**Kick-off: butt fusion pipe welding machine, 200 to 500 mm**

Our pipeline contractors join PE and PP water pipe in open trenches. They trim the two ends flat, melt them on a hot plate and press them together. They need a machine that does this on site. We plan 150 a year.

**Pipe**
- ISO 4427, 200 to 500 mm, walls SDR 26 to SDR 11 (19 to 45 mm at 500). The machine grips 500 mm directly; liners for smaller pipe are sourced separately.
- Up to 200 kg of pipe rests on each side; rollers carry the rest.
- Stored pipe is up to 3 % out of round.

**Welding**
- Fusion pressure is 0.15 MPa. Provide at least 22.6 kN of closing force, so that pipe can be dragged too.
- Full travel in 12 s or less, because melted ends cool.
- Ends offset by at most a tenth of the wall.
- Hot plate settable from 200 to 250 °C, even within 15 K round any pipe's ring, ready in 30 minutes.
- A cooling joint keeps its pressure through a power cut or an emergency stop.
- Pressure and times of every joint are recorded and can be read out.

**Site**
- Supply: 400 V, three-phase, 16 A, five-pin IEC 60309.
- Outdoors, in rain and dirt.
- What holds the pipes in the trench fits in 1,300 x 900 x 900 mm with the clamps shut. The operator's controls stand up to 3 m away.
- No single lift above 250 kg. Whatever is put between the pipe ends weighs at most 50 kg, for two people.

**Safety**
- The trimming cutters can't start unless they are in place between the pipes.
- The parked hot plate is shielded from touch.

Processes and suppliers are open.

**Design reasoning**

## What the pipes ask for
A 500 mm SDR 11 pipe has a wall of 45.4 mm and a section of π × 454.6 × 45.4 = 64,800 mm². At 0.15 MPa it needs 9.7 kN; the rest of the 22.6 kN drags pipe. The thinnest 500 mm wall is 19 mm, so there the ends may be offset by 1.9 mm. The smallest pipe, 200 mm SDR 26, has a wall of 7.7 mm: it needs only 0.7 kN and allows 0.8 mm.

The lift limits split the machine. The body with its clamps goes into the trench. Facer and heater are loose tools with their own stand. Oil supply and controls sit in a case at the end of a hose.

## Two rods on a slanting line
Four clamps sit on two guide rods, two clamps fixed and two on a carriage. The rods lie 330 mm either side of the pipe's axis, on a line through it, so equal pushes on both don't tilt the carriage.

With that line level, the lip of an open clamp would stand 447 mm above the ground. I slope it by 43 degrees. The front lip drops to about 240 mm, and the pipe comes in from the front.

The rods are 45 mm C45, ground and chromed. With the carriage's 200 kg of pipe at mid-span, each carries 980 N over 1,128 mm. Taken as pinned, it sags 0.7 mm. A 35 mm rod would sag (45/35)⁴ = 2.7 times as far, 1.9 mm, and part of any sag shows as offset between the ends.

## The rods are also the piston rods
Two separate 40 mm cylinders would push hard enough. Set 60 mm off the rods' line, though, they would tilt the carriage with 22.6 kN × 0.06 m = 1.4 kN m. Instead, each rod carries a fixed piston, and a barrel of 60 mm bore travels with the carriage. The area is 2 × π/4 × (60² − 45²) = 2,474 mm², equal both ways, so the tank's level hardly moves. At 150 bar that gives 37 kN.

The relief valve opens at 160 bar. The barrel is thinnest at its O-ring groove, 3.7 mm, where the hoop stress is 16 × 60.7 / (2 × 3.7) = 131 MPa in S355. The closing force returns through the M16 screw in each rod's end: 19.8 kN / 157 mm² = 126 MPa.

A 1.1 cm³ pump at 2,800 rpm delivers 51,300 mm³/s, which moves the carriage at 20.7 mm/s.

## Clamps that make the pipe round
Cast jaws would need patterns and heavier walls. I weld each jaw from laser-cut S355 plates, 48 mm wide over all, and bore it afterwards, so that pipe and rod seats agree. Lower plates are 6 mm thick, upper ones 8 mm. Ridges in the bore bite into the pipe, and a 3 mm gap at the split lets the nuts squeeze it.

Two M16 swing bolts close each clamp. At 60 N m each pulls about 60 / (0.2 × 0.016) = 18.8 kN. Rounding an oval pipe bends the upper jaw's crown with an estimated 300 MPa, against a yield of 355. On greased threads, with 0.15 for 0.2, it would be 400 MPa.

## Sharing out 200 mm of travel
The inner clamps stand 270 mm apart when open. The facer's blades take 108 mm of that. Four steel stops end facing after 70 mm of travel and leave each pipe 46 mm out of its clamp. The ends reach the 30 mm heater at 148 mm and each other at 178 mm. That leaves 22 mm for melt and beads, which take an estimated 12 mm.

## A facer driven from outside the pipe
Both faces cut, so no gearbox can sit on the axis. A 0.75 kW motor and a 30:1 worm box stand 444 mm from the centre, and an 08B chain of 19 to 57 teeth turns the discs at 31 rpm. With 72 % through the worm and 96 % through the chain, 2.56 N m becomes 160 N m. The chain pulls 160 / 0.115 = 1.4 kN.

The cutting edges sweep diameters from 137 to 582 mm. Acetal pads behind the 14 mm aluminium discs, in line with the outer edge of the largest pipe, limit their bending.

The housing is sand-cast A356, which suits its ribs, bosses and forked arms at 150 a year. It needs 1.5 degrees of draft and 4 mm of stock on machined faces. A die-casting tool would be hard to justify.

A plunger switch on one fork closes only when a guide rod presses it. It lies in series with a hold-to-run button. On the stand, the plunger hangs in a hole in the rest tube.

## A heater that can be repaired
Elements cast into the plate couldn't be changed. I clamp three tubular loops between two grooved halves of 15 mm aluminium tooling plate, PTFE coated. They give 1,900 + 1,200 + 900 = 4,000 W. About 22 kg of aluminium heated by 230 K, to 250 °C, takes 4.6 MJ, or 19 minutes without losses.

At 280 °C each saddle moves out by 330 × 23.5e-6 × 260 = 2 mm, so its slot is 2.5 mm wider on the inner side.

## Keeping pressure without power
Pilot-operated checks lock the carriage both ways. Behind the closing line's check sit a 0.32 litre accumulator, the transducer and seated valves that stay shut when dead. The pump rests while pressure is held, so 2.2 litres of oil serve without a cooler. A hand valve releases the joint after a power cut.

## The case and the stand
Tub and lid are rotomoulded HDPE, 5 mm thick: 4.8 kg/m² against 11.8 for 1.5 mm steel, with moulds that 150 a year can carry. They need generous radii, and the deep tub also needs leaning walls. Mains gear has its own gasketed steel box inside. The stand is laser-cut plate and tube, welded and powder coated.

Motors, worm box, pump, valves, hoses, bearings, seals, chain, elements, switchgear and plugs are bought, on standard faces such as IEC B14 and NG6.

## Order of assembly
1. Weld skid, jaws and stand; bore the jaws.
2. Build pistons, barrels and heads on the rods, then thread on the lower jaws.
3. Lower this slide into the skid, which is 5 mm longer inside; fill the gap with 1 mm shims and screw up the rods.
4. Add link bars and upper jaws.
5. Build facer and heater.
6. Build the power pack, screw it and the switchgear to the chassis, lower this into the tub, wire it and fit the lid.
7. Fill, bleed, test at 160 bar and make a trial weld.

## Check against the brief
The three changes required below before release aren't in the model yet: it still has the 8 mm upper jaw plates for 60 N m, the facer of about 63 kg and the hot plate shield that is open at the top and the sides.
- **Pipe range:** met for cutting and heating; the blades reach in to 137 mm, where the smallest bore is 164 mm, and the plate is 560 mm across. Pipe under 500 mm depends on the liners.
- **Pipe load:** met by the rods. Even with both sides' pipe at mid-span, each bends with 2 × 980 × 1,128 / 4 = 553,000 N mm, or 73 MPa at its 42.5 mm grooves; C45 yields above 300.
- **Fusion pressure:** met for the largest pipe, 9.7 of 37 kN. The smallest takes 2.8 bar above the drag, and control that low isn't shown: the proportional valve's lowest setting must be had from its supplier, and the seals' friction measured.
- **Closing force:** the cylinders give 37 kN. Whether the ridges hold the pipe at 22.6 kN is to be tested.
- **Travel time:** met, 200 / 20.7 = 9.7 s, or 10.7 s if the pump loses a tenth to leakage.
- **Offset and out-of-round pipe:** to be tested. The upper jaw's stress margin is small, and gone on greased threads: thicker plates or a lower torque must be worked out.
- **Plate temperature:** the setting is met, up to 280 °C. Evenness is estimated at 12 K and to be tested, as is the 30 minutes.
- **Pressure through a power cut or stop:** provided for; leakage is to be tested.
- **Record:** provided for by the transducer, the controller and a USB port; to be tested. Plate temperature isn't logged.
- **Supply:** met, 8.3 + 1.8 + 2.4 = 12.5 A of 16 on the most loaded phase.
- **Rain and dirt:** lid, panel and switchgear are gasketed, but the case's two vents are only louvred; to be tested.
- **Trench size:** met by the body, about 1,180 x 810 x 790 mm without hoses, within 1,300 x 900 x 900.
- **Distance of controls:** met by a twin hose of 5.5 m. Behind the body 3.7 m would do, with 0.7 m of it for the drop and the carriage's stroke. But the hose starts at the rear, and its way round to the front takes up about 0.4 m to the skid's end and 0.8 m past it: 3.7 + 0.4 + 0.8 = 4.9 m. The farthest place, off the front right corner, takes 0.3 m more, 5.2 m. The last 0.3 m is for bends: half a turn that keeps 0.1 m off the corners adds π × 0.1 = 0.3 m.
- **Single lift:** the body is estimated at 195 kg, to be weighed.
- **Tools of 50 kg:** the heater should meet this at an estimated 29 kg. The facer misses it at about 63 kg; thick discs and a cast housing cost that mass. It has lifting eyes, and needs a hoist. Before release at least 63 − 50 = 13 kg must come off discs, housing and drive; how thin they can get has to be worked out, as softer discs cut less flat, and the lighter facer weighed.
- **Cutter interlock:** provided in the circuit; to be tested.
- **Hot plate shield:** missed at the top and the sides. Sheets stand before and behind the plate, but they end 55 and 39 mm below its upper edge. The neck stays open, and so do the stand's sides above 250 mm. Before release plate and neck must be enclosed up to the terminal hood, with a top that opens to let the plate through and shuts round the neck; how hot the enclosure gets has to be tested.

Two service points stay open: the suction strainer is reached only at an overhaul, and the rear cylinder clears its air only over several full strokes. The buyer has to be asked whether this will do; if not, the tank needs a hatch and the rear heads bleed screws.

design.py (build123d, millimetres) builds the pieces and their assembly, and ends with product, the parts list, where each made piece names the folder of its shop programs. Its other words: bodies: what moves as one, the first standing still; joins: how the copies of a body hold; joints: a tree, each at 0 in the pose drawn; stops: copies that meet at the end of a range; couples: gears, screws, belts and cables; springs: their two ends; cables: drawn only; order: each copy with the way it comes from, and how far; show: about six seconds of the product at work; yearly: how many are made in a year; spec: the ratings, loads, sizes and flows of such a product; drives: what moves each axis; tools: tool points with their payload; unit: two parts of one bought reducer or screw; harnesses: wires and cables with their ends, holds and runs, cut to length; fills: oil, gas, sand, potting or vacuum in a vessel, not drawn. Part 1 of 7:

FILE: design.py
"""Hydraulic butt fusion machine for PE and PP pipe of 200 to 500 mm: body, facer, heater, their stand, and the control unit."""

from functools import cache
from math import acos, asin, cos, degrees, hypot, pi, radians, sin, tan

from build123d import *


X, Y, Z, ORIGIN = Vector(1, 0, 0), Vector(0, 1, 0), Vector(0, 0, 1), (0, 0, 0)
CUT = Mode.SUBTRACT

# ================================================================ sizes
# Body. In a clamp's own frame x (u) runs through both rods, y (v) toward the upper jaw, z along the pipe.
PIPE_D, AXIS_Z, TILT = 500, 395, 43  # bore for pipe to ISO 4427
ROD_D, ROD_U, STROKE = 45, 330, 200
ROD_PLAY, CLIP_GROOVE = 0.08, (42.5, 1.85)  # the rods are ground so far under size, and chromed up to f7; DIN 471 groove
SKID_X, END_T, SKID_FRONT, SKID_REAR, CRADLE_R = 564, 10, -325, 368, 285
TUBE_H, TUBE_W, TUBE_T, TUBE_Z, TOP_TUBE_Z = 60, 30, 3, 33, 521
GUSSET_L, GUSSET_R, GUSSET_T = 170, 230, 4
CLAMP_X = (-525, -137, 181, 525)
JAW_R, JAW_FLAT, JAW_W, JAW_T = 335, 324, 48, 6
UPPER_T = 8  # the upper jaw's plates: rounding a pipe that is 3 % oval, nuts at 60 N m bend their crown with 300 MPa at most
JAW_GAP, UPPER_GAP = JAW_W - 2 * JAW_T, JAW_W - 2 * UPPER_T
CLAMP_GRIP = 3  # a pipe holds the upper jaw so far off the lower one, so the nuts squeeze it
GRIP_GROOVES, GRIP_DEPTH = {JAW_T: (1.7, 4.3), UPPER_T: (1.6, 4, 6.4)}, 0.9  # V grooves leave narrow ridges in the bore of each plate, which bite into the pipe
TONGUE_T, TONGUE_L, TONGUE_PLAY = 10, 40, 0.3  # its length on each side of the split, its play a side
THRUST_D, THRUST_T = 84, 10
# The slide is 5 shorter than the room in the welded skid, which strays by 3; it is lowered in freely, and shims fill what is left
ROD_SHIM_T, ROD_SHIMS = 1, 5
JOURNAL_D, JOURNAL_R, ANCHOR_T = 32, 0.8, 5
ROD_SHOULDER, ROD_END = CLAMP_X[3] - JAW_W / 2 - ANCHOR_T, CLAMP_X[3] + JAW_W / 2 + THRUST_T - 0.5  # the rod ends short, so that its screw clamps the last jaw to the shoulder
EAR_U, SPLIT_V, SEAT_V, SEAT_T = 410, 52, 100, 12
WEB_R, WEB_T, RIB_H, RIB_ANGLES = 292, 4, 31, (45, 90, 135)
PIVOT_U, PIVOT_V, PIVOT_D = 375, 32, 16
BOLT_L, BOLT_SWING, NUT_H, NUT_RELIEF, NUT_TURNS = 150, 96, 52, 16, 12
BAR_V, BAR_W, BAR_T, BAR_PITCH = 3, 30, 10, 35
TIE_U, TIE_V = 42, -45  # tie rod, from the guide rod
TIE_L, TIE_THREAD = CLAMP_X[1] - CLAMP_X[0] + JAW_W + 24, 20
HEAD_D, HEAD_L, NECK_D, BARREL_D, RING_NUT_D, RING_NUT_T = 86, 64, 70, 78, 100, 14
BORE_D, HEAD_FLOOR, PISTON_L, BARREL_THREAD, BARREL_NOSE, NOSE_L = 60, 40, 60, 76, 72, 11
NECK_THREAD, FINE_PITCH, RELIEF_W = 68, 2, 3.5
# Each head is backed off its barrel by up to half a turn, until the ports lie in line, and locked by a ring; shims behind it make up the rest to 1.
LOCK_RING_T, BACK_OFF, HEAD_SHIM = 6, 0.5, 0.5
SEAL_LAND, PISTON_SEAL = 10, (52.5, 3.2)  # the plain bore for the barrel's O-ring; bore and width of the seal
PORT_Z, PORT_R, PORT_SEAT, PORT_DEPTH, PORT_ANGLE = 30, 41, 23, 12.5, (90 - TILT) / 2
BUSH_D, BUSH_L, BUSH_Z, SEAL_D, ROD_SEAL_Z, WIPER_Z, CLIP_T = 50, 30, -8, 53, -36, -58, 1.75
WIPER_W, WIPER_LAND = 5, 3
JAW_FLANGE_D, JAW_FLANGE_T = 88, 22  # of the third jaw's bushes
JAW_BUSH_ENDS = [(-JAW_W / 2 - JAW_FLANGE_T, 1), (JAW_W / 2, -1)]  # each with the way into the bore
BARREL_L = STROKE + PISTON_L - 2 * BACK_OFF
BARREL_END = HEAD_L - HEAD_FLOOR + LOCK_RING_T + RELIEF_W  # nose, thread and relief
BARREL_X = (CLAMP_X[0] + CLAMP_X[1]) / 2
PISTON_X = BARREL_X + STROKE / 2
CLIP_Z = (PISTON_X - PISTON_L / 2 - CLIP_GROOVE[1], PISTON_X + PISTON_L / 2)
LINE_D, LINE_WALL, LINE_START, LINE_LEG, LINE_BEND, LINE_R = 8, 1.5, 61, 24, 22, 24
LINE_CLIP_AT, LINE_CLIP_REACH, LINE_CLIP_H = 0.4, 16, 8  # the first as a share of the line's length
LINE_SPACER_L = PORT_Z - LINE_CLIP_H
G18, G14, G38 = 9.73, 13.16, 16.66  # ISO 228 pipe threads
COUPLING_L = 112  # port to the axis of the hose tail

# Stand: x to the right, y from its front plate to the rear.
STAND_AT, STAND_TURN = (-1750, -70), 36
STAND_X, STAND_TOP, STAND_SILL, STAND_DEPTH, STAND_T, SIDE_T = 390, 557, 15, 350, 5, 4
EYE_X, EYE_Z, FOOT_X, FOOT_R, FOOT_CAP_T, REST_Z = 360, 545, 365, 27, 8, 356
FACER_Y, HEATER_Y, COLLAR_T, COLLAR_PLAY = 87, 300, 5, 1
CROSS_BAR, SHIELD_X, SHIELD_Z, SHIELD_LIP, SHIELD_T = (231, 264), 316, (470, 597), 16, 2
GUARD_D, GUARD_Z, GUARD_T, GUARD_GAP, GUARD_POSTS = 560, 330, 3, 90, [(-320, 280), (320, 280), (0, 58)]
BOX_X, BOX_Z, BOX_W, BOX_H, BOX_D, BOX_T = 15, 495, 185, 103, 60, 1.5
GASKET_T, BOX_GAP, BOX_LIP = 1, 2, 17
FOAM_FREE = 1.5  # foam gaskets are cut so many times as thick as their gap, which shims round the screws keep
BOX_RIM = BOX_D - BOX_T - BOX_GAP
BOX_MOUNTS = [(-55, 37), (55, 37)]
BOX_SCREWS = [(x, y) for x in (-82, 82) for y in (-40, 40)]
SOCKET_SCREWS = [(x, y) for x in (-41.5, 41.5) for y in (-16, 16)]  # size 10 B bulkhead housing
REGULATOR_POSTS = [(x, y) for x in (-44, 66) for y in (-40, 16)]
STANDOFF_L, BOARD_T, CLINCH_D = 16, 1.6, 4.2
TRIAC_Y, HEAT_BAR_T = -5, 8
TRIACS, HEAT_BAR_SCREWS = [(x, TRIAC_Y) for x in (-20, 0, 20)], [(x, TRIAC_Y) for x in (-35, 35)]
TRIAC_LEGS = [(-2.54, -20), (0, -14.5), (2.54, -20)]  # TO-220, staggered for creepage; the longest takes 12.5 of its 13 to pass the board
BOX_STUDS = [(-64, -34), (28, 38)]
SETTER_X, READOUT = -66, (-8, 8, 4, 18)  # the keypad that sets the temperature, and its display
LONG_SPIRAL, SHORT_SPIRAL = (125, 32), (50, 55)  # radius and angle of the bend protectors
PLUG_R = 35
FACER_COIL, HEATER_COIL, COIL_R = (0, 850), (-850, 0), 230  # where the slack of the two leads lies on the floor
PLUG_ROOM = 70  # from where the cable enters a plug to its terminals

# Facer: origin in the middle of the discs, y up, z toward the viewer.
DISC_D, DISC_T, DISC_Z, DISC_CIRCLE, DISC_TURN = 590, 14, 40, 68, 5
CASE_R, LOBE_R, DRIVE_C, DRIVE_ANGLE = 303, 78, 444, 44
CASE_BACK, CASE_FRONT, CASE_WALL, CASE_RIM, PARTING, COVER_T, ARM_FRONT, LIFT_Z = -38, 33, 6, 7, -31, 4, 12, -13
COVER_GASKET_T, COVER_GAP = 1.2, 1  # the gasket as cut, and as the cover's screws squeeze it
DRAFT, CAST_STOCK, RIB_TOP, PAD_TOP, SPIGOT_D, SPIGOT_H, FELT_D = 1.5, 4, -4, -28, 50, 2.5, 107
CASE_SKIN = PARTING - CASE_WALL
DISC_BACK_EDGE = 0.5
DISC_EDGE, DISC_RECESS = 1.5, [(SPIGOT_D / 2 + 0.6, 0), (SPIGOT_D / 2, 0.6), (SPIGOT_D / 2, SPIGOT_H + 0.5), (0, SPIGOT_H + 0.5)]
BLADE_X, BLADE_Y, BLADE_L, BLADE_W, BLADE_T, SHIM_T, BLADE_PROUD = -160, -47, 250, 24, 4, 0.3, 0.2
BLADE_HOLES = (-116, -68, 0, 68, 116)
BLADE_LEAN = 7  # the seat falls away behind the cutting edge, and gives it this clearance angle
BLADE_SEAT = Pos(BLADE_X, BLADE_Y - BLADE_W / 2, DISC_T + BLADE_PROUD) * Rot(-BLADE_LEAN, 0, 0) * Pos(0, BLADE_W / 2, -BLADE_T - SHIM_T)
SEAT_POCKET = (-BLADE_L / 2 - 20, BLADE_L / 2 + 7, -BLADE_W / 2 - 10, BLADE_W / 2 + 0.2, 6)  # on the seat: x and y from and to, corner radius
FLUTE, FLUTE_DEPTH, FLUTE_R = (-DISC_D / 2 - 10, BLADE_X + BLADE_L / 2 + 11, BLADE_Y - BLADE_W / 2 - 26, BLADE_Y - BLADE_W / 2 + 3.5, 11), 9.5, 5
THRUST_CIRCLE, THRUST_PAD_D, THRUST_STEM_D, THRUST_GAP = 496, 20, 12, 0.3  # pads behind the discs, in line with the pipe's wall
HUB_D, BEARING_D, BEARING_W, BEARING_Z, HUB_CIRCLE = 85, 130, 22, (-37, -12), 118  # sealed bearings 6017
HUB_SEAT, BEARING_SEAT = HUB_D + 0.02, BEARING_D - 0.012  # k6 and K7
HUB_BORE, HUB_NECK, HUB_FLANGE_D, HUB_FLANGE_Z = 40, 95, 144, 30
CHAIN_P, ROLLER_D, LINK_H, TOOTH_W, WHEEL_TEETH, PINION_TEETH, CHAIN_Z = 12.7, 8.51, 11.8, 7.2, 57, 19, 14  # ISO 606 08B
WHEEL_R, PINION_R = (CHAIN_P / 2 / sin(pi / teeth) for teeth in (WHEEL_TEETH, PINION_TEETH))
RUN_ANGLE = degrees(asin((WHEEL_R - PINION_R) / DRIVE_C))
CHAIN_W, LINK_T, LINK_WAIST, CHAIN_PIN = 7.8, 1.6, 9, (4.45, 17)
SHOE_AT, SHOE_Z, SHOE_R, SHOE_W, SHOE_H, SHOE_T = (224.5, 68), 9.6, 100, 64, 66, 16
SHOE_RIDGE, SHOE_STEP, SHOE_SCREWS, TAKE_UP = 7, 2, [(-18, 28), (18, 28)], 25  # takes up 1 % of the chain's length
WORM_C, WORM_RATIO, WORM_SIDE, WORM_HALF, WORM_CIRCLE, WORM_INPUT = 63, 30, 53, 56, 95, 105  # worm box 063
WORM_SPIGOT, WORM_JOURNALS = 80, (40, 138)
SHAFT_D, COLLAR_D, PINION_HUB, KEY_W, KEY_FLOOR, KEY_TOP = 25, 32, 22, 8, 8.5, 15.8  # DIN 6885
KEY_SEATS = [(80, CASE_BACK - WORM_SIDE), (22, CHAIN_Z - 8)]  # length and middle
FORK_THROAT = 8  # a fork's slot is parallel so far below the rod's axis
# Facing ends on four steel stops beside the rods: the rear ones meet the carriage's ring nuts, the front ones the flanges of the third jaw's bushes. Each pipe then stands 46 out of its clamp.
# Of the stroke of 200, the stops meet at 70, the faced ends lie on the heater at 148 and on each other at 178, and 22 are left for melt and beads
STANDOUT, BLADE_Z = 46, DISC_Z + DISC_T + BLADE_PROUD
FRONT_STOP_Z, REAR_STOP_Z = BLADE_Z + STANDOUT - JAW_FLANGE_T, RING_NUT_T - STANDOUT - BLADE_Z
FACING_STOP_D, FACING_STOP_FLOOR, FACING_STOPS = 20, 12, [(s * (ROD_U + 27), 27) for s in (-1, 1)]
FACING_SEAT_D, FRONT_SEAT, REAR_SEAT = 26, ARM_FRONT - 2, CASE_SKIN + 2
FACING_SEATS = [(FRONT_SEAT, Z), (REAR_SEAT, -Z)]
LATCH_AT, LATCH_SWING, LATCH_PIN, SPRING_Y = (-332, 48, 21), 25, 24, 93
LATCH_T, LATCH_SHOULDER = 7.6, 8.2  # the latch is ground thinner than its screw's shoulder is long, and swings freely
SPRING_D, SPRING_WIRE, SPRING_COILS, SPRING_L, SPRING_FREE = 12, 1.2, 9, 38, 45  # 13 N shut, 51 N open
LATCH_TAIL = -18  # the face that its spring presses on
SWITCH_SCREWS = [(ROD_U - 10, 72), (ROD_U + 10, 72)]
SWITCH_T, PLUNGER_PRESS = 30, 3.5  # a guide rod presses the plunger in so far; it switches at 2 and bottoms at 5
PLUNGER_Z = ARM_FRONT + SWITCH_T / 2
BIG_CLIP, SMALL_CLIP, LOOM_CLIP, CLIP_RISE = (9.6, 20, 8), (4.4, 13, 4), (9.6, 18, 5), 2.8  # bore, reach, screw
SMALL_CLIPS, SEAT_CLIP = [(352, 200), (228, 275)], (355, 72, ARM_FRONT)
LUG_X, LUG_TOP, BUTTON_Y, BUTTON_Z = 134, 380, 358, -52
LUG_LEAN = 12  # the lug's eye bolt points at the facer's centre of mass, so the hoist pulls along its shank
BUTTON_AT, CONDUIT_L = (LUG_X - 13, BUTTON_Y, BUTTON_Z), 72
STARTER_L, STARTER_W, STARTER_BASE, STARTER_H, STARTER_AT = 192, 96, 36, 100, (157, 200)
STARTER_PLATE_T, GLAND_Z, STARTER_SCREWS = 3, 20, [(x, y) for x in (-28, 28) for y in (-28, 28)]
STARTER_CORNERS = [(x, y) for x in (-86, 86) for y in (-38, 38)]  # screws from below draw the starter's rim onto its gasket
STARTER_COIL, STARTER_STUD = (28, 54), (-72, -25)  # the two terminal faces of its contactor; its earth stud
# IEC B14 motors: body, length, flange, spigot, spigot height, hole circle, shaft, shaft length, key, terminal box height
IEC_71 = (142, 224, 105, 70, 2.5, 85, 14, 30, 5, 89)
IEC_80 = (158, 235, 120, 80, 3, 100, 19, 40, 6, 118)
MOTOR_ENTRY = (IEC_80[9] - 12, 40, -95)  # of the pump motor's cable

# Heater: origin in the middle of the plate, y up, z toward the viewer.
PLATE_D, PLATE_T, NECK_W, NECK_TOP = 560, 15, 250, 385
ELEMENT_D, ELEMENTS = 10, [(250, 94), (180, 58), (105, 22)]  # radius of each loop and place of its legs
ELEMENT_TOP = NECK_TOP + 20
COLD_END = 115  # the legs are heated up into the root of the neck; that makes good what the neck draws off, and the pipe's ring stays within 12 K
PROBE_D, SENSOR, LIMITER, COLLAR_Y = 6, (0, 200), (113, 145), NECK_TOP - 10  # place and depth of each
NECK_EARTHS, HOOD_STUD, THERMOMETER_AT = [(x, NECK_TOP, PLATE_T / 2) for x in (-40, 76)], (-76, 432), (39, 310, PLATE_T)
HOOD_W, HOOD_BOTTOM, HOOD_TOP, HOOD_T, INSULATOR_T = 258, 349, 476, 2, 12
HOOD_WINDOW, HOOD_GASKET_T, HOOD_COVER_T = (-112, 112, 404, 459, 8), 1.5, 2
HOOD_Z = PLATE_T + INSULATOR_T + HOOD_T
NECK_SLEEVE_D = 12
NECK_BOLTS = [(x, 367) for x in (-78, -39, 39, 78)]
HOOD_SCREWS = [(x, y) for x in (-118, 0, 118) for y in (397, 466)]
HOT_GROWTH = 2.5  # at 280 C each saddle stands 2 further out, so its slot is widened inward
SADDLE_T, SADDLE_SCREWS = 6, [(-12, 72), (8, 92)]
SADDLE_SHOE_L, SADDLE_SHOE_T, SADDLE_SHOE_Y = 60, 3, -15  # on these the heater stands upright on the rods, and rights itself from 20 degrees
PRONG_SPLAY, PRONG_TIP = 15, -50
CARRY_L, CARRY_H, CARRY_W, CARRY_T = 790, 40, 30, 2
CARRY_Y = HOOD_TOP + CARRY_H / 2
GRIP_X, GRIP_D, GRIP_L, BRACKET_T = 455, 28, 106, 5
POT_X, POT_Y, POT_Z, POT_H = -372, 466, 36, 74
HOOK_D, HOOK_Z = 6, POT_Z - 8  # the cable lies in front of the hook
POT_FLAT, POT_BORE, POT_THREAD, POT_BUSH, POT_SCREWS, POT_ACCESS = POT_Z - CARRY_W / 2, 25, 30, 16, (-12, 12), 8

# Control unit: origin on the floor under its middle, y to the rear.
UNIT_AT, UNIT_TURN = (-515, -1400), -11
TUB_FOOT, TUB_MOUTH, TUB_H, WALL, RIM, BOTTOM_R, EDGE_R, RIM_R = (303, 174), (319, 186), 272, 5, 20, 15, 8, 7
TUB_CORNER, TUB_GROOVES, GROOVE_W, GROOVE_TOP, RECESS_W, RECESS_DEPTH = 26, (-190, -68, 68, 190), 52, 254, 184, 8
SEAL_INSET, CORD_D, CORD_SEAT = 11, 4, 2.8
LID_X, LID_Y, SHOULDER_Z, CONSOLE_X, LID_GROOVES = 325, 191, 340, 238, (-142, 0, 142)
CATCH_X, CATCH_PIVOT, CATCH_SWING = (-260, 0, 260), (-10, 222), 64
CATCH_SCREWS, KEEPER_SCREWS = [(0, 236), (0, 250)], [(-10, 283), (10, 283)]
CATCH_LOCK_Z, CATCH_FACE = 266, -19.5  # the turn lock in the rib of each lever
HINGE_X, HINGE_OUT, LID_SWING = (-200, 200), 6, 100
STAY_EYE_L, STAY_SLOPE = 24, 41  # the slope of the taut stay, along which both its eyes point when the lid is open
HANDLE_X, HANDLE_Y, HANDLE_Z, HANDLE_D, HANDLE_FOOT, ELBOW_SEAT = 296, 154, 404, 22, 8, 39
SET_SCREW_Y, SET_SCREW_L = 38, 4
VENT_D, VENT_Z, VENT_CIRCLE, VENT_HOLE = 140, 96, 120, 104
PANEL_AT, PANEL_SLOPE, PANEL_W, PANEL_L, PANEL_T, FOIL_T = (-17, 460), 14.5, 452, 338, 3, 0.5
PANEL_SCREWS = [(105 * i, 103 * j) for i in range(-2, 3) for j in (-1.5, -0.5, 0.5, 1.5) if abs(i) == 2 or abs(j) > 1]
STOP_AT, START_AT, TOGGLE_AT, PORT_AT, DISPLAY_AT = (-132, 86), (-132, 31), (-132, -27), (-132, -77), (10, 80)
FOIL_W, FOIL_L = 392, 280
WINDOW_W, WINDOW_L, WINDOW_T = 86, 58, 1.5
KEYS = [(-56, 78), (-12, 38), (10, 38), (32, 38), (104, 82), (-16, -30), (31, -65), (102, -44), (-63, -75), (85, -116)]
ROUND_KEYS = [(81, 82), (127, 82), (104, 105), (104, 59), (127, 105)]
BOARD_AT, BOARD_POSTS = (30, 75), [(x, y) for x in (-74, 0, 74) for y in (-44, 44)]
PANEL_POSTS = [(BOARD_AT[0] + x, BOARD_AT[1] + y) for x, y in BOARD_POSTS]
DISPLAY_PINS, TAIL_AT, PANEL_STUD, PANEL_TIES = 25, (66, -8), (160, 20), [(172, 122), (-50, -45)]
TUB_OPENING = (RIM - TUB_MOUTH[0], TUB_MOUTH[0] - RIM, RIM - TUB_MOUTH[1], TUB_MOUTH[1] - RIM, 12)
LID_OPENING, PANEL_OPENING = (RIM - LID_X, LID_X - RIM, RIM - LID_Y, LID_Y - RIM, 12), (-198, 198, -142, 142, 10)
# Power pack: origin on the pump's axis at the tank face of the manifold, x toward the motor.
PACK_AT, BLOCK_L, BLOCK_Y, BLOCK_BOTTOM, BLOCK_TOP = (-25, -35, 116), 70, 70, -85, 95
NG6_BOLTS = [(19.5, -21.5), (18.75, 19), (51.25, 19), (50.5, -21.5)]  # ISO 4401 NG6
NG6_PORTS = NG6_P, NG6_T, NG6_A, NG6_B = (45.4, 0), (24.6, 0), (35, -8.8), (35, 8.7)
OUTLET, FEED_Z, RELIEF_Z, RETURN_Z, HOSE_Z = (-26, -10), 64, 15, 82, (50, 78)  # the hoses: A closes the carriage, B opens it
HOLD_Y, HOLD_Z, SPILL = 26, -26, (40, 17.5 - BLOCK_Y)  # the galleries from line A to accumulator and transducer; the one from dump valve and main relief to the tank
GALLERY_STEP, PUMP_SEAT = 32, 5  # starts the gun drill; the length of the bore for the pump's spigot
CAVITIES = [(NG6_A[0], -BLOCK_Y, HOSE_Z[0]), (NG6_P[0], -BLOCK_Y, RELIEF_Z)]  # the dump valve on line A, the main relief on the pump's
# Cavity 08, two ways, 3/4-16, as (radius, depth): the SAE J1926 seat of the head's O-ring, the thread, the lead-in and the reamed bore of the nose's O-ring
CAVITY_SEAT, CAVITY_THREAD = [(10.3, 0), (9.525, 2.9)], [(9.525, 14), (8.75, 14), (8.75, 21)]
CAVITY_LEAD, CAVITY_NOSE = [(7.2, 21), (6.35, 22.47)], [(6.35, 30), (6.25, 30), (6.25, 31)]
SANDWICH_H, SANDWICH_Y, VALVE_H, ORIFICE = 40, 42, 44, 1.5  # the orifice in the accumulator's stud
STACK_Z = [BLOCK_TOP + k * SANDWICH_H for k in range(4)]  # the feet of valve plate, holding check, pilot check and direction valve
STACK_STUD_L, STACK_STUD_IN = 185, 12  # four tie studs clamp the stack
PLATE_CAVITY = (NG6_A[0], -SANDWICH_Y, SANDWICH_H / 2)  # for the proportional relief
JAW_COUPLING_D, PUMP_HUB, MOTOR_HUB, TAPER = 34, (6.5, 18), (30, 49), (10, 1 / 8)  # where each hub lies on the pump's axis; the group 1 shaft
# The return filter stands on the tank, and its element lifts out under a screw cap; the oil comes back under its level, far from the pump
FILTER_X, FILTER_Z, FILTER_FLANGE_D, FILTER_SCREWS, FILTER_INLET, FILTER_RING = -205, 86, 76, [(0, -31), (0, 31)], (30, 0, 20), (41, 1.78)
FILTER_NECK_D, FILTER_NECK_L, RETURN_PIPE_Z = 50, 28, 180
FILLER_X, FILLER_LEAN = -90, 30  # the filler leans forward, clear of the return pipe
BANJO_OUTLET, BANJO_SOCKET, UNION_X, UNION_ENDS = (32, 0, 12), 8, -190, (-27, 17)
PUMP_BOLTS = [(y, z) for y in (-26.2, 26.2) for z in (26.2, -45.7)]  # group 1 pump
TANK_END_T, DRAIN_AT, GLASS_AT = 10, (-52, 18), (25, 35)  # drain valve and sight glass lie behind the left vent, through whose hole the drain hose is screwed on
TANK_D, TANK_L, TANK_FOOT, TANK_BOLTS = 133, 234, 7, [(y, z) for y in (-57, 57) for z in (-57, 57)]
BLOCK_BOLTS = [(x, y) for x in (24, 56) for y in (-48, 48)]
GALLERY_PLUGS = [((NG6_P[0], OUTLET[0], BLOCK_BOTTOM), -Z), ((NG6_A[0], HOLD_Y, BLOCK_BOTTOM), -Z), ((*SPILL, BLOCK_TOP), Z), ((NG6_P[0], BLOCK_Y, FEED_Z), Y)]
PLUG_L = 8
MOUNTS, MOUNT_H = [(x, y) for x in (-230, 230) for y in (-66, 66)], 15
CHASSIS_Z, CHASSIS_T, CHASSIS_FRONT, CHASSIS_REAR = RECESS_DEPTH + WALL + MOUNT_H, 3, -125, 108
SHELF_X, SHELF_Z, SHELF_L, SHELF_T, RAIL_Y, RAIL_SCREWS = 175, 207, 200, 3, (-82, 43), (-93, 93)
SHELF_BOLTS = [((x, y, 48), Y * out) for y, out in ((CHASSIS_FRONT, -1), (CHASSIS_REAR, 1)) for x in (-90, 90)]
SHELF_NUTS = [(x, y) for x in RAIL_SCREWS for y in RAIL_Y]
# The switch box stands on the shelf, and shuts the mains gear off from oil, weather and hands
GEAR_X, GEAR_FRONT, GEAR_REAR, GEAR_TOP, GEAR_T = 105, -160, 124, 308, 1
GEAR_RIM_T, GEAR_GAP, GEAR_COVER_T, GEAR_OPENING = 2, 2, 4, (-101, 101, GEAR_FRONT + 14, GEAR_REAR - 14, 4)
GEAR_SCREWS = [(112 * i, (GEAR_FRONT + GEAR_REAR) / 2 + 135 * j) for i in (-1, 0, 1) for j in (-1, 0, 1) if i or j]
# Both breakers stand on risers and show only their fronts through the cover, each under a sealed flap: they are tested and reset with the terminals shut off
BREAKERS, RISER_H, BREAKER_NOSE = [(57, RAIL_Y[1], 72), (-17, RAIL_Y[0], 45)], 32, 45  # place and width of residual and motor breaker; the nose to DIN 43880
FLAP_SCREWS, FLAP_HINGE, FLAP_SWING = [(x, y) for x in (-36, 36) for y in (-32, 32)], (0, 33, 11), 100
LOOM_ENTRY, CONDUIT_ENTRY, MOTOR_EXIT = (-GEAR_X, 75, 292), (-GEAR_X, 104, 262), (-35, -141, SHELF_Z)
CONDUIT_BORE, CONDUIT_D, CONDUIT_THREAD, ELBOW_OUT, ELBOW_UP, ELBOW_LEAN = 17, 21.2, 25, 27, 36, 35
PORT_RING, RING_RECESS, SPIGOT_RING = (9.25, 1.78), 1.35, (28, 1.78)
PLATE_Y, SOCKET_Z, INLET_X, ISOLATOR_X, OUTLET_X = LID_Y + GASKET_T + 2, 178, -96, -6, (84, 174)
SOCKET_PLATE_SCREWS = [(x, SOCKET_Z + z) for x in (-232, -30, 232) for z in (-47, 47)]
SOCKET_OPENING, PLATE_STUD = (-222, 222, SOCKET_Z - 39, SOCKET_Z + 39, 8), (39, -18)
SOCKET_BOX_X, SOCKET_BOX_H, SOCKET_BOX_D, ELBOW_X = (-138, 216), 75, 60, -51  # covers the backs of inlet, main switch and sockets
SOCKET_POSTS = [(ELBOW_X, -29), (129, -29), (129, 29)]

# Threads: pitch and tap drill
PITCH = {3: 0.5, 4: 0.7, 5: 0.8, 6: 1, 8: 1.25, 10: 1.5, 12: 1.75, 16: 2, G18: 0.907, G14: 1.337, G38: 1.337, 19.05: 1.588}
TAP_DRILL = {3: 2.5, 4: 3.3, 5: 4.2, 6: 5, 8: 6.8, 10: 8.5, 12: 10.2, 16: 14, G18: 8.8, G14: 11.8, G38: 15.5, 19.05: 17.5}
RING_LUG = 1  # room for a ring terminal under its nut
EARTH_WASHER_T = 1  # a conical spring washer, drawn as pressed flat; its 0.3 of travel keep an earth screw tight as the heater warms and cools
# Screw heads: diameter, height, key
CAP = {3: (5.5, 3, 2.5), 4: (7, 4, 3), 5: (8.5, 5, 4), 6: (10, 6, 5), 8: (13, 8, 6), 12: (18, 12, 10), 16: (24, 16, 14)}
BUTTON = {3: (5.7, 1.65, 2), 4: (7.6, 2.2, 2.5), 5: (9.5, 2.75, 3), 6: (10.5, 3.3, 4), 8: (14, 4.4, 5)}
CLINCH = {3: (CLINCH_D, 6.3, 1.5), 4: (5.4, 7.9, 2), 6: (8.7, 11, 4)}  # clinch nuts: hole, body, height
HEXAGON = {4: (7, 2.8, 3.2), 6: (10, 4, 5.2), 8: (13, 5.3, 6.8)}  # across flats, bolt head, nut


# ================================================================ features and frames
def at(point, way=Z, across=None):
    """A place whose z points along way."""
    return Plane(origin=point, z_dir=way, x_dir=across).location


def polar(radius, angle):
    return radius * cos(radians(angle)), radius * sin(radians(angle))


def circle_of(diameter, count, start=0, centre=(0, 0)):
    return [(centre[0] + x, centre[1] + y) for x, y in (polar(diameter / 2, start + 360 * k / count) for k in range(count))]


def level(z, points):
    return [(x, y, z) for x, y in points]


def outline(*corners):
    """A face through corners (x, y) or (x, y, radius)."""
    points, turns = [Vector(*c[:2]) for c in corners], []
    for k, (corner, p) in enumerate(zip(corners, points)):
        if len(corner) < 3:
            turns.append((p, p))
            continue
        back, on = (points[k - 1] - p).normalized(), (points[(k + 1) % len(points)] - p).normalized()
        half, r = acos(back.dot(on)) / 2, corner[2]
        turns.append((p + back * (r / tan(half)), p + (back + on).normalized() * (r / sin(half) - r), p + on * (r / tan(half))))
    edges = []
    for turn, following in zip(turns, turns[1:] + turns[:1]):
        if len(turn) == 3:
            edges.append(Edge.make_three_point_arc(*turn))
        if (turn[-1] - following[0]).length > 1e-6:
            edges.append(Edge.make_line(turn[-1], following[0]))
    face = Face(Wire(edges))
    return face if face.normal_at().Z > 0 else outline(*corners[::-1])


def oblong(x0, x1, y0, y1, r=0):
    return outline(*[(x, y, r) if r else (x, y) for x, y in ((x0, y0), (x1, y0), (x1, y1), (x0, y1))])


def folded(t, r, *middle):
    """The section of a sheet t thick along its middle line, bent to the inside radius r."""
    points = [Vector(*p) for p in middle]
    normals = [Z.cross((b - a).normalized()) for a, b in zip(points, points[1:])]
    sides = {1: [], -1: []}
    for p, a, b in zip(points, normals[:1] + normals, normals + normals[-1:]):
        for side, corners in sides.items():
            q, turn = p + (a + b) * (side * t / 2 / (1 + a.dot(b))), a.cross(b).Z * side
            corners.append((q.X, q.Y) if abs(turn) < 1e-9 else (q.X, q.Y, r if turn > 0 else r + t))
    return outline(*sides[1], *sides[-1][::-1])


def turned(*profile, mode=Mode.ADD):
    """Revolves corners (radius, z) about z."""
    revolve(Plane.XZ * outline(*profile), Axis.Z, mode=mode)


def boss(d, length, points=(ORIGIN,), way=Z, mode=Mode.ADD):
    with Locations(*[at(p, way) for p in points]):
        Cylinder(d / 2, length, align=(Align.CENTER, Align.CENTER, Align.MIN), mode=mode)


def drill(d, depth, points=(ORIGIN,), way=Z, sink=0):
    """Holes from points along way; sink: the size of the ISO 10642 screw that lies flush in them."""
    boss(d, depth, points, way, CUT)
    if sink:
        with Locations(*[at(p, way) for p in points]):
            Cone(1.12 * sink, d / 2, 1.12 * sink - d / 2, align=(Align.CENTER, Align.CENTER, Align.MIN), mode=CUT)


def tap(d, depth, points=(ORIGIN,), way=Z):
    """Blind threads; the tap drill goes three pitches deeper."""
    drill(TAP_DRILL[d], depth + round(3 * PITCH[d]), points, way)
    drill(d, depth, points, way)


def block(x0, x1, y0, y1, z0, z1, r=0, mode=Mode.ADD):
    extrude(Pos(0, 0, z0) * oblong(x0, x1, y0, y1, r), z1 - z0, mode=mode)


def hexagon(flats, z0, z1, mode=Mode.ADD):
    extrude(Pos(0, 0, z0) * outline(*circle_of(flats / cos(pi / 6), 6)), z1 - z0, mode=mode)


def groove(d0, d1, z0, width):
    turned((d0 / 2, z0), (d1 / 2, z0), (d1 / 2, z0 + width), (d0 / 2, z0 + width), mode=CUT)


def chamfered_bore(d, z0, z1, edge=0.6):
    turned((0, z0), (d / 2 + edge, z0), (d / 2, z0 + edge), (d / 2, z1 - edge), (d / 2 + edge, z1), (0, z1), mode=CUT)


def along(path, d, mode=Mode.ADD):
    """Sweeps a round section along a path."""
    sweep(Face(Wire.make_circle(d / 2, Plane(path @ 0, z_dir=path % 0))), path, mode=mode)


def creases(part):
    """The edges at which two faces meet at an angle."""
    normals = {}
    for face in part.faces():
        for edge in face.edges():
            normals.setdefault(edge, []).append(face.normal_at(edge @ 0.5))
    return ShapeList(edge for edge, pair in normals.items() if pair[0].get_angle(pair[-1]) > 5)


def clamp_frame(x):
    return at((x, 0, AXIS_Z), X, (0, *polar(1, TILT)))


def skid_point(u, v):
    """Where a point of the clamps' frame lies on an end plate."""
    p = (clamp_frame(0) * Pos(u, v)).position
    return p.Y, p.Z


TIES = [(side * ROD_U - TIE_U, TIE_V) for side in (-1, 1)]
LOBE = polar(DRIVE_C, DRIVE_ANGLE)
LIFT_EYE = (LOBE[0] + LOBE_R - 1, LOBE[1], LIFT_Z)
LUG_EYE, LUG_WAY = (LUG_X, LUG_TOP - 2, LIFT_Z), Y.rotate(Axis.Z, -LUG_LEAN)
WORM_SCREWS = circle_of(WORM_CIRCLE, 4, DRIVE_ANGLE, LOBE)
THRUST_POSTS = circle_of(THRUST_CIRCLE, 6, DRIVE_ANGLE - 9)  # the first stands between the runs of the chain
SHOE_POSTS = [tuple((Vector(p) + SHOE_AT).rotate(Axis.Z, DRIVE_ANGLE - RUN_ANGLE))[:2] for p in SHOE_SCREWS]
SADDLE_R = ROD_D / 2 + 0.5
# The slot of the facer's forks, x outward. It widens below its throat and leads the rod in: the facer is set on one rod as it hangs, and swings down onto the other
SADDLE_SLOT = [(-SADDLE_R, -FORK_THROAT), (-34, -90), (56, -90), (SADDLE_R, -FORK_THROAT), (SADDLE_R, ROD_D / 2, SADDLE_R), (-SADDLE_R, ROD_D / 2, SADDLE_R)]
FORK_SLOTS = [[(s * (ROD_U + x), *rest) for x, *rest in SADDLE_SLOT][::s] for s in (-1, 1)]
# What the face mill takes off the facer's casting: x, y and z from and to
CASE_FACES = {
    "rim": (-420, 420, -420, 420, CASE_FRONT, 50),
    "worm box pad": (LOBE[0] - 70, LOBE[0] + 70, LOBE[1] - 70, LOBE[1] + 70, -50, CASE_BACK),
    "switch seat": (CASE_R + 1, 420, -60, 118, ARM_FRONT, 50),
    "latch seat": (-400, LATCH_AT[0] + 12, 20, 100, LATCH_AT[2], 50),
}
COVER_ANGLES = range(115, 330, 40)
COVER_SCREWS = [polar(CASE_R - 14, a) for a in (5, *COVER_ANGLES)] + circle_of(2 * (LOBE_R - 11), 4, 0, LOBE)[:2]
LID_SCREWS = circle_of(124, 3, DRIVE_ANGLE)
PLATE_SCREWS = [(0, 0)] + [polar(268, a) for a in (45, 135, 190, 230, 270, 310, 350)] + [(s * (ROD_U + x), y) for s in (-1, 1) for x, y in SADDLE_SCREWS]
PROBE_GROOVES = [SENSOR, LIMITER, (-LIMITER[0], LIMITER[1])]  # one is left free for a test probe
HEATER_POCKETS = [  # x and y from and to, corner radius; depth
    *[((x - 7, x + 7, COLLAR_Y - 2.5, COLLAR_Y + 2.5, 2.2), 5) for x, depth in PROBE_GROOVES],
    *[((s * ROD_U - 38, s * ROD_U + 38, 30, 130, 6), SADDLE_T / 2) for s in (-1, 1)],
]
SIDE_DRAFT = (TUB_MOUTH[0] - TUB_FOOT[0]) / TUB_H

CLAMPS = [clamp_frame(x) for x in CLAMP_X]
STAND = Pos(*STAND_AT) * Rot(0, 0, STAND_TURN)
BOX = STAND * at((BOX_X, 0, BOX_Z), -Y, X)
FACER = STAND * at((0, FACER_Y, REST_Z), -Y, X)
HEATER = STAND * at((0, HEATER_Y, REST_Z), -Y, X)
RUN = Rot(0, 0, DRIVE_ANGLE - RUN_ANGLE)  # x along the chain's slack run
PINION = FACER * Pos(*LOBE) * Rot(0, 0, DRIVE_ANGLE)
WORM_BOX = PINION * Pos(0, 0, CASE_BACK - WORM_SIDE)
FACER_MOTOR = WORM_BOX * at((WORM_C, WORM_INPUT, 0), -Y, X)
STARTER = WORM_BOX * at((*STARTER_AT, 0), X, Y)
UNIT = Pos(*UNIT_AT) * Rot(0, 0, UNIT_TURN)
SLOPE = Pos(0, *PANEL_AT) * Rot(PANEL_SLOPE, 0, 0)
PANEL = UNIT * SLOPE * Pos(0, 0, GASKET_T)
PACK = UNIT * Pos(*PACK_AT)
VENTS = [at((s * (TUB_FOOT[0] - RECESS_DEPTH + SIDE_DRAFT * VENT_Z), 0, VENT_Z), (s, 0, -SIDE_DRAFT), Y * s) for s in (1, -1)]
# Inserts of tub and lid, each with the thickness that its screw holds
TUB_INSERTS = (
    [(at((c + x, -LID_Y, z), -Y), 2) for c in CATCH_X for x, z in CATCH_SCREWS]
    + [(at((h + x, LID_Y, TUB_H - 19), Y), 3) for h in HINGE_X for x in (-18, 18)]
    + [(at((x, LID_Y, z), Y), PLATE_Y - LID_Y) for x, z in SOCKET_PLATE_SCREWS]
    + [(vent * Pos(*p), 2) for vent in VENTS for p in circle_of(VENT_CIRCLE, 3, 90)]
    + [(VENTS[1] * at((70, 130, -WALL), -Z, -X), 2)]  # for the lid's stay
    + [(at((-20, LID_Y - WALL, TUB_H - 18), -Y, -Z), 2)]  # for a clip of the control loom
)
LID_INSERTS = (
    [(at((c + x, -LID_Y, z), -Y), 2) for c in CATCH_X for x, z in KEEPER_SCREWS]
    + [(at((h + x, LID_Y, TUB_H + 19), Y), 3) for h in HINGE_X for x in (-18, 18)]
    + [(SLOPE * Pos(*p), GASKET_T + PANEL_T) for p in PANEL_SCREWS]
    + [(at((WALL - CONSOLE_X, -150, 375), X, Y), 2)]  # for its stay
    + [(at((160, LID_Y - WALL, TUB_H + 48), -Y, -Z), 2)]  # for a clip of the control loom
)


# ================================================================ standard parts
def make_ring(bore, outside, length, edge=0):
    with BuildPart() as part:
        boss(outside, length)
        drill(bore, length)
        if edge:
            chamfer(part.edges().filter_by(GeomType.CIRCLE), edge)
    return part.part


def make_split_ring(bore, outside, length):
    with BuildPart() as part:
        add(make_ring(bore, outside, length))
        block(0, outside, -1.5, 1.5, 0, length, mode=CUT)
    return part.part


def make_guide_bush():
    return make_ring(ROD_D, BUSH_D + 0.06, BUSH_L, 0.6)


def make_rod_seal():
    """A U-cup whose lips face the oil, toward +z; drawn as it is before the rod goes in."""
    r, out = ROD_D / 2, SEAL_D / 2
    with BuildPart() as part:
        turned((r, 0), (out, 0), (out, 6), (out - 1.4, 6), (r + 1.8, 3), (r + 1, 6), (r - 0.3, 6), (r - 0.6, 5))
    return part.part


def make_wiper():
    """Its lip faces outward, toward -z."""
    r, out = ROD_D / 2, SEAL_D / 2
    with BuildPart() as part:
        turned((r - 0.6, 0), (r + 0.8, 0), (r + 1.6, 1.5), (r + 2, 0), (out, 0), (out, 4.5), (r + 0.2, 4.5), (r - 0.6, 0.8))
    return part.part


def make_insert():
    with BuildPart() as part:
        boss(6, 5, way=-Z)
        drill(5, 5, way=-Z)
    return part.part


def make_o_ring(bore, cord):
    with BuildPart() as part:
        Torus((bore + cord) / 2, cord / 2)
    return part.part


def shank(d, length):
    return (0, -length), (d / 2 - 0.5, -length), (d / 2, 0.5 - length)


def make_cap_screw(d, length):
    head, high, key = CAP[d]
    with BuildPart() as part:
        turned(*shank(d, length), (d / 2, 0), (head / 2, 0), (head / 2, 0.9 * high), (0.44 * head, high), (0, high))
        hexagon(key, 0.45 * high, high, CUT)
    return part.part


def make_button_screw(d, length):
    head, high, key = BUTTON[d]
    with BuildPart() as part:
        turned(*shank(d, length), (d / 2, 0), (head / 2, 0), (head / 2, 0.15 * high), (0.42 * head, 0.55 * high), (0.22 * head, high), (0, high))
        hexagon(key, 0.4 * high, high, CUT)
    return part.part


def make_sunk_screw(d, length):
    with BuildPart() as part:
        turned(*shank(d, length), (d / 2, -0.62 * d), (1.12 * d, 0), (0, 0))
        hexagon({3: 2, 4: 2.5, 5: 3, 6: 4, 8: 5, 10: 6}[d], -0.44 * d, 0, CUT)
    return part.part


def make_set_screw(d, length, key):
    with BuildPart() as part:
        turned(*shank(d, length), (d / 2, 0), (0, 0))
        hexagon(key, -length / 2, 0, CUT)
    return part.part


def make_hex_bolt(d, length):
    with BuildPart() as part:
        turned(*shank(d, length), (d / 2, 0), (0, 0))
        hexagon(HEXAGON[d][0], 0, HEXAGON[d][1])
    return part.part


def make_nut(d, flats, high):
    with BuildPart() as part:
        hexagon(flats, 0, high)
        drill(d, high)
    return part.part


def make_spacer_post(d, flats, length):
    with BuildPart() as part:
        hexagon(flats, 0, length)
        drill(d, 2.5 * d)
        drill(d, 2.5 * d, [(0, 0, length)], -Z)
    return part.part


def make_washer_nut():
    with BuildPart() as part:
        boss(8, 0.8)
        hexagon(7, 0.8, 4)
        drill(4, 4)
    return part.part


def make_clinch_nut(d):
    hole, body, high = CLINCH[d]
    with BuildPart() as part:
        turned((d / 2, -0.9), (hole / 2, -0.9), (hole / 2, 0), (body / 2, 0), (body / 2, high), (d / 2, high))
    return part.part


def make_grommet(hole, wall, bore, bead=2.5):
    """Its groove lies from z = 0 to wall; the bead is pushed through the hole."""
    r = hole / 2
    with BuildPart() as part:
        turned((bore / 2, -2), (r + 2.5, -2, 1), (r + 2.5, 0), (r, 0), (r, wall), (r + bead, wall), (r + bead, wall + 2, 1), (bore / 2, wall + 2))
    return part.part


def make_key(length):
    """DIN 6885 A, 8 x 7, as it lies in a shaft of 25 along z."""
    with BuildPart() as part:
        with BuildSketch(Plane.YZ.offset(KEY_FLOOR)):
            SlotOverall(length, KEY_W, rotation=90)
        extrude(amount=7)
    return part.part


def make_eye_bolt(d, length, bore, outside):
    """DIN 580."""
    with BuildPart() as part:
        turned(*shank(d, length), (d / 2, 0), (bore / 2, 0), (bore / 2, 3), (bore / 2 - 4, 7), (0, 7))
        with Locations(at((0, 0, outside / 2 + 0.5), Y)):
            Torus((bore + outside) / 4, (outside - bore) / 4)
    return part.part


def make_gland(thread, cable, high=25):
    with BuildPart() as part:
        turned((0, -8), (thread / 2, -8), (thread / 2, 5.5), (thread / 2 + 2.5, 5.5), (thread / 2 + 2.5, high - 6), (thread / 2 - 0.2, high), (0, high))
        hexagon(thread + 3, 0, 3.5)
        drill(cable, 33, [(0, 0, -8)])
    return part.part


def make_spiral_gland(radius, droop):
    """An M16 gland whose bend protector droops toward -y."""
    with BuildPart() as part:
        add(make_gland(16, 9))
        bend = Axis((0, -radius, 25), X)
        with BuildSketch(Plane.XY.offset(25)):
            Circle(7)
            Circle(5, mode=CUT)
        revolve(axis=bend, revolution_arc=droop)
        for angle in range(2, droop - 1, round(degrees(9 / radius))):
            add(make_ring(12, 19 - 3 * angle / droop, 4).moved(Pos(0, 0, 25)).rotate(bend, angle))
    return part.part


# ================================================================ body: skid
def make_end_plate():
    front, rear = skid_point(-ROD_U, 0), skid_point(ROD_U, 0)
    with BuildPart() as part:
        with BuildSketch():
            add(outline((-335, 0, 10), (SKID_REAR, 0, 10), (SKID_REAR, 628, 25), (rear[0], 634), (0, AXIS_Z), front, (front[0] - 46, front[1]), (front[0] - 46, 72, 14), (-380, 88, 28), (-380, 30, 25)))
            with Locations(front, rear):
                Circle(46)
            with Locations((0, AXIS_Z)):
                Circle(CRADLE_R, mode=CUT)
            add(outline((105, 60, 12), (270, 60, 12), (270, 225, 12)), mode=CUT)
            with Locations((-353, 54), (332, 596)):  # towing and lifting eyes
                Circle(13, mode=CUT)
        extrude(amount=END_T)
        drill(17, END_T, level(0, [front, rear]))
    return part.part


def box_tube(w, h, wall, length):
    block(-w / 2, w / 2, -h / 2, h / 2, -length / 2, length / 2, 1.5 * wall)
    block(wall - w / 2, w / 2 - wall, wall - h / 2, h / 2 - wall, -length / 2, length / 2, 0.5 * wall, CUT)


def make_skid_tube():
    with BuildPart() as part:
        box_tube(TUBE_W, TUBE_H, TUBE_T, 2 * SKID_X)
        drill(12, TUBE_T, [(-TUBE_W / 2, 0, -110)], X)  # vent
    return part.part


def make_cross_tube():
    with BuildPart() as part:
        box_tube(TUBE_H, TUBE_W, TUBE_T, SKID_REAR - SKID_FRONT - 2 * TUBE_W)
        drill(6, TUBE_T, [(0, TUBE_W / 2, -150)], -Y)  # vent
    return part.part


def make_gusset():
    with BuildPart() as part:
        with BuildSketch():
            with BuildLine():
                Polyline((5, GUSSET_L), (0, GUSSET_L), (0, 0), (GUSSET_L, 0), (GUSSET_L, 5))
                RadiusArc((GUSSET_L, 5), (5, GUSSET_L), GUSSET_R)
            make_face()
        extrude(amount=GUSSET_T / 2, both=True)
    return part.part


# ================================================================ body: clamps
def lower_jaw_outline():
    with BuildSketch() as sketch:
        Circle(JAW_R)
        Rectangle(2 * JAW_R, JAW_R, align=(Align.CENTER, Align.MIN), mode=CUT)
        add(outline((240, -16), (282, SPLIT_V, 8), (EAR_U, SPLIT_V, 8), (EAR_U, -36, 10), (386, -68, 30), polar(JAW_R, -41), (150, -150)))
        mirror(about=Plane.YZ)
    return sketch.sketch

def pipe_seat(t, v=0):
    """The ridged bore of a jaw plate t thick."""
    vees = [(PIPE_D / 2 + GRIP_DEPTH * (k == 0), z + k * GRIP_DEPTH) for z in GRIP_GROOVES[t] for k in (-1, 0, 1)]
    revolve(Pos(0, v) * (Plane.XZ * outline((0, 0), (PIPE_D / 2, 0), *vees, (PIPE_D / 2, t), (0, t))), Axis((0, v, 0), Z), mode=CUT)


def make_lower_jaw_plate():
    with BuildPart() as part:
        extrude(lower_jaw_outline(), JAW_T)
        pipe_seat(JAW_T)
        drill(NECK_D, JAW_T, [(s * ROD_U, 0, 0) for s in (-1, 1)])
        drill(PIVOT_D, JAW_T, [(s * PIVOT_U, PIVOT_V, 0) for s in (-1, 1)])
        drill(9, JAW_T, level(0, TIES))
        drill(5, JAW_T, [line_clip_frame().position])  # M5
    return part.part


def upper_jaw_outline():
    """The horn beyond the bolt seat keeps a slack nut from sliding off."""
    with BuildSketch() as sketch:
        add(outline((0, 0), (EAR_U, 0), (EAR_U, SEAT_V + 16, 4), (400, SEAT_V + 16, 3), (397, SEAT_V), (JAW_FLAT / cos(pi / 4) - SEAT_V, SEAT_V, 15),
                    (JAW_FLAT * tan(pi / 8), JAW_FLAT, 200), (0, JAW_FLAT)))
        mirror(about=Plane.YZ)
        add(outline((-420, SPLIT_V), (-281, SPLIT_V, 4), (-254, 8), (254, 8), (281, SPLIT_V, 4), (420, SPLIT_V), (420, -340), (-420, -340)), mode=CUT)
    return sketch.sketch


def make_upper_jaw_plate():
    with BuildPart() as part:
        extrude(upper_jaw_outline(), UPPER_T)
        pipe_seat(UPPER_T, -CLAMP_GRIP)
    return part.part


def make_jaw_web(gap=JAW_GAP):
    """Half an octagon between the two plates of a jaw."""
    far = WEB_R - WEB_T / 2
    near = far * tan(pi / 8)
    with BuildPart() as part:
        extrude(folded(WEB_T, 5, (far, 70), (far, near), (near, far), (-near, far), (-far, near), (-far, 70)), gap / 2, both=True)
        drill(9, WEB_T, [(16, WEB_R, 0)], -Y)  # for a liner's screw
    return part.part


def make_upper_web():
    return make_jaw_web(UPPER_GAP)


def make_jaw_rib(gap=JAW_GAP):
    with BuildPart() as part:
        block(0, RIB_H, -gap / 2, gap / 2, -JAW_T / 2, JAW_T / 2)
    return part.part


def make_upper_rib():
    return make_jaw_rib(UPPER_GAP)


def make_bolt_seat():
    """Origin under the bolt's axis; the slot opens outward."""
    with BuildPart() as part:
        block(WEB_R - PIVOT_U, 21, -UPPER_GAP / 2, UPPER_GAP / 2, 0, SEAT_T)
        block(-9, 40, -9, 9, 0, SEAT_T, 9, CUT)
    return part.part


def make_jaw_tongue():
    """Reaches from the upper jaw down between the plates of the lower one, and takes the pipe's thrust off the swing bolts. x = 0 is the split."""
    root, blade = UPPER_GAP / 2, JAW_GAP / 2 - TONGUE_PLAY
    with BuildPart() as part:
        extrude(outline((TONGUE_L, 0), (TONGUE_L, root), (-6, root), (-9, blade), (12 - TONGUE_L, blade), (-TONGUE_L, blade - 4, 3), (-TONGUE_L, 0)), TONGUE_T)
        mirror(about=Plane.XZ)
    return part.part


def make_jaw_sleeve():
    return make_ring(NECK_D, 76, JAW_GAP)


def make_ear_block():
    """Takes a link bar's screw; the swing bolt falls on its upper edge."""
    with BuildPart() as part:
        block(-JAW_GAP / 2, JAW_GAP / 2, -23, 17, -20, 0)
        drill(12, 20, way=-Z)  # M12
    return part.part


def make_pivot_pin():
    """Slides through the jaw and the bolt's eye; only its last step is pressed into a plate. Of tempered bar: a nut at 60 N m bends it with 380 MPa."""
    r, seat, end = (PIVOT_D - 0.07) / 2, (PIVOT_D + 0.04) / 2, JAW_W / 2
    with BuildPart() as part:
        turned((0, -end), (r - 0.5, -end), (r, 1 - end), (r, end - JAW_T - 1), (seat, end - JAW_T), (seat, end - 1), (seat - 0.5, end), (0, end))
    return part.part


def make_swing_bolt():
    """DIN 444 LB M16, its eye about y."""
    with BuildPart() as part:
        boss(32, 19, [(0, -9.5, 0)], Y)
        turned((0, 0), (8, 0), (8, BOLT_L - 1.5), (6.5, BOLT_L), (0, BOLT_L))
        drill(PIVOT_D, 19, [(0, -9.5, 0)], Y)  # H9
    return part.part


def make_eye_spacer():
    return make_ring(PIVOT_D + 0.5, 24, 8)  # centres the eye between the plates


def make_clamp_nut():
    with BuildPart() as part:
        hexagon(24, 0, NUT_H)
        turned((11.5, NUT_H), (15, NUT_H), (15, NUT_H - 3.5), mode=CUT)
        turned((0, 0), (19.5, 0), (20, 0.5), (20, 6), (15, 10), (0, 10))
        drill(16, NUT_H)  # M16
        drill(17, NUT_RELIEF)
    return part.part


def make_jaw_bush():
    """Holds a plain bearing between two wipers. Its flange faces the carriage, and leads the thrust of a facing stop into the jaw."""
    r, rim, face = (NECK_D + 0.07) / 2, JAW_FLANGE_D / 2, -JAW_W / 2
    start, end = (z for z, inward in JAW_BUSH_ENDS)
    with BuildPart() as part:
        turned((0, start), (rim - 1, start), (rim, start + 1), (rim, face), (r, face), (r, end - 1), (r - 1, end), (0, end))
        groove(NECK_D - 1, NECK_D + 1, face, 2)  # lets the flange seat
        chamfered_bore(BUSH_D, start, end, 1)
        for z, inward in JAW_BUSH_ENDS:
            groove(ROD_D, SEAL_D, z + inward * WIPER_LAND, inward * WIPER_W)
    return part.part


def make_anchor_bush():
    """Seats the last jaw on the rod's journal. Its flange takes the opening force to the rod's shoulder."""
    r, rim, face, end = (NECK_D + 0.07) / 2, THRUST_D / 2, -JAW_W / 2, JAW_W / 2 - 0.5
    with BuildPart() as part:
        turned((0, face - ANCHOR_T), (rim - 1, face - ANCHOR_T), (rim, face - ANCHOR_T + 1), (rim, face), (r, face), (r, end - 1), (r - 1, end), (0, end))
        groove(NECK_D - 1, NECK_D + 1, face, 2)  # lets the flange seat
        chamfered_bore(JOURNAL_D, face - ANCHOR_T, end, 1)
    return part.part


def make_thrust_collar():
    return make_ring(JOURNAL_D + 0.2, THRUST_D, THRUST_T, 1)


def make_rod_shim():
    return make_ring(17, THRUST_D, ROD_SHIM_T)


def make_link_bar():
    span = CLAMP_X[3] - CLAMP_X[2]
    with BuildPart() as part:
        block(-18, span + 18, -BAR_W / 2, BAR_W / 2, 0, BAR_T, 6)
        drill(13, BAR_T, [(k * BAR_PITCH, 0, 0) for k in range(6)] + [(span, 0, 0)])
    return part.part


def make_park_spacer():
    """Stands in for a link bar on the carriage, to which the third clamp is coupled for fittings."""
    return make_ring(13, 18, BAR_T)
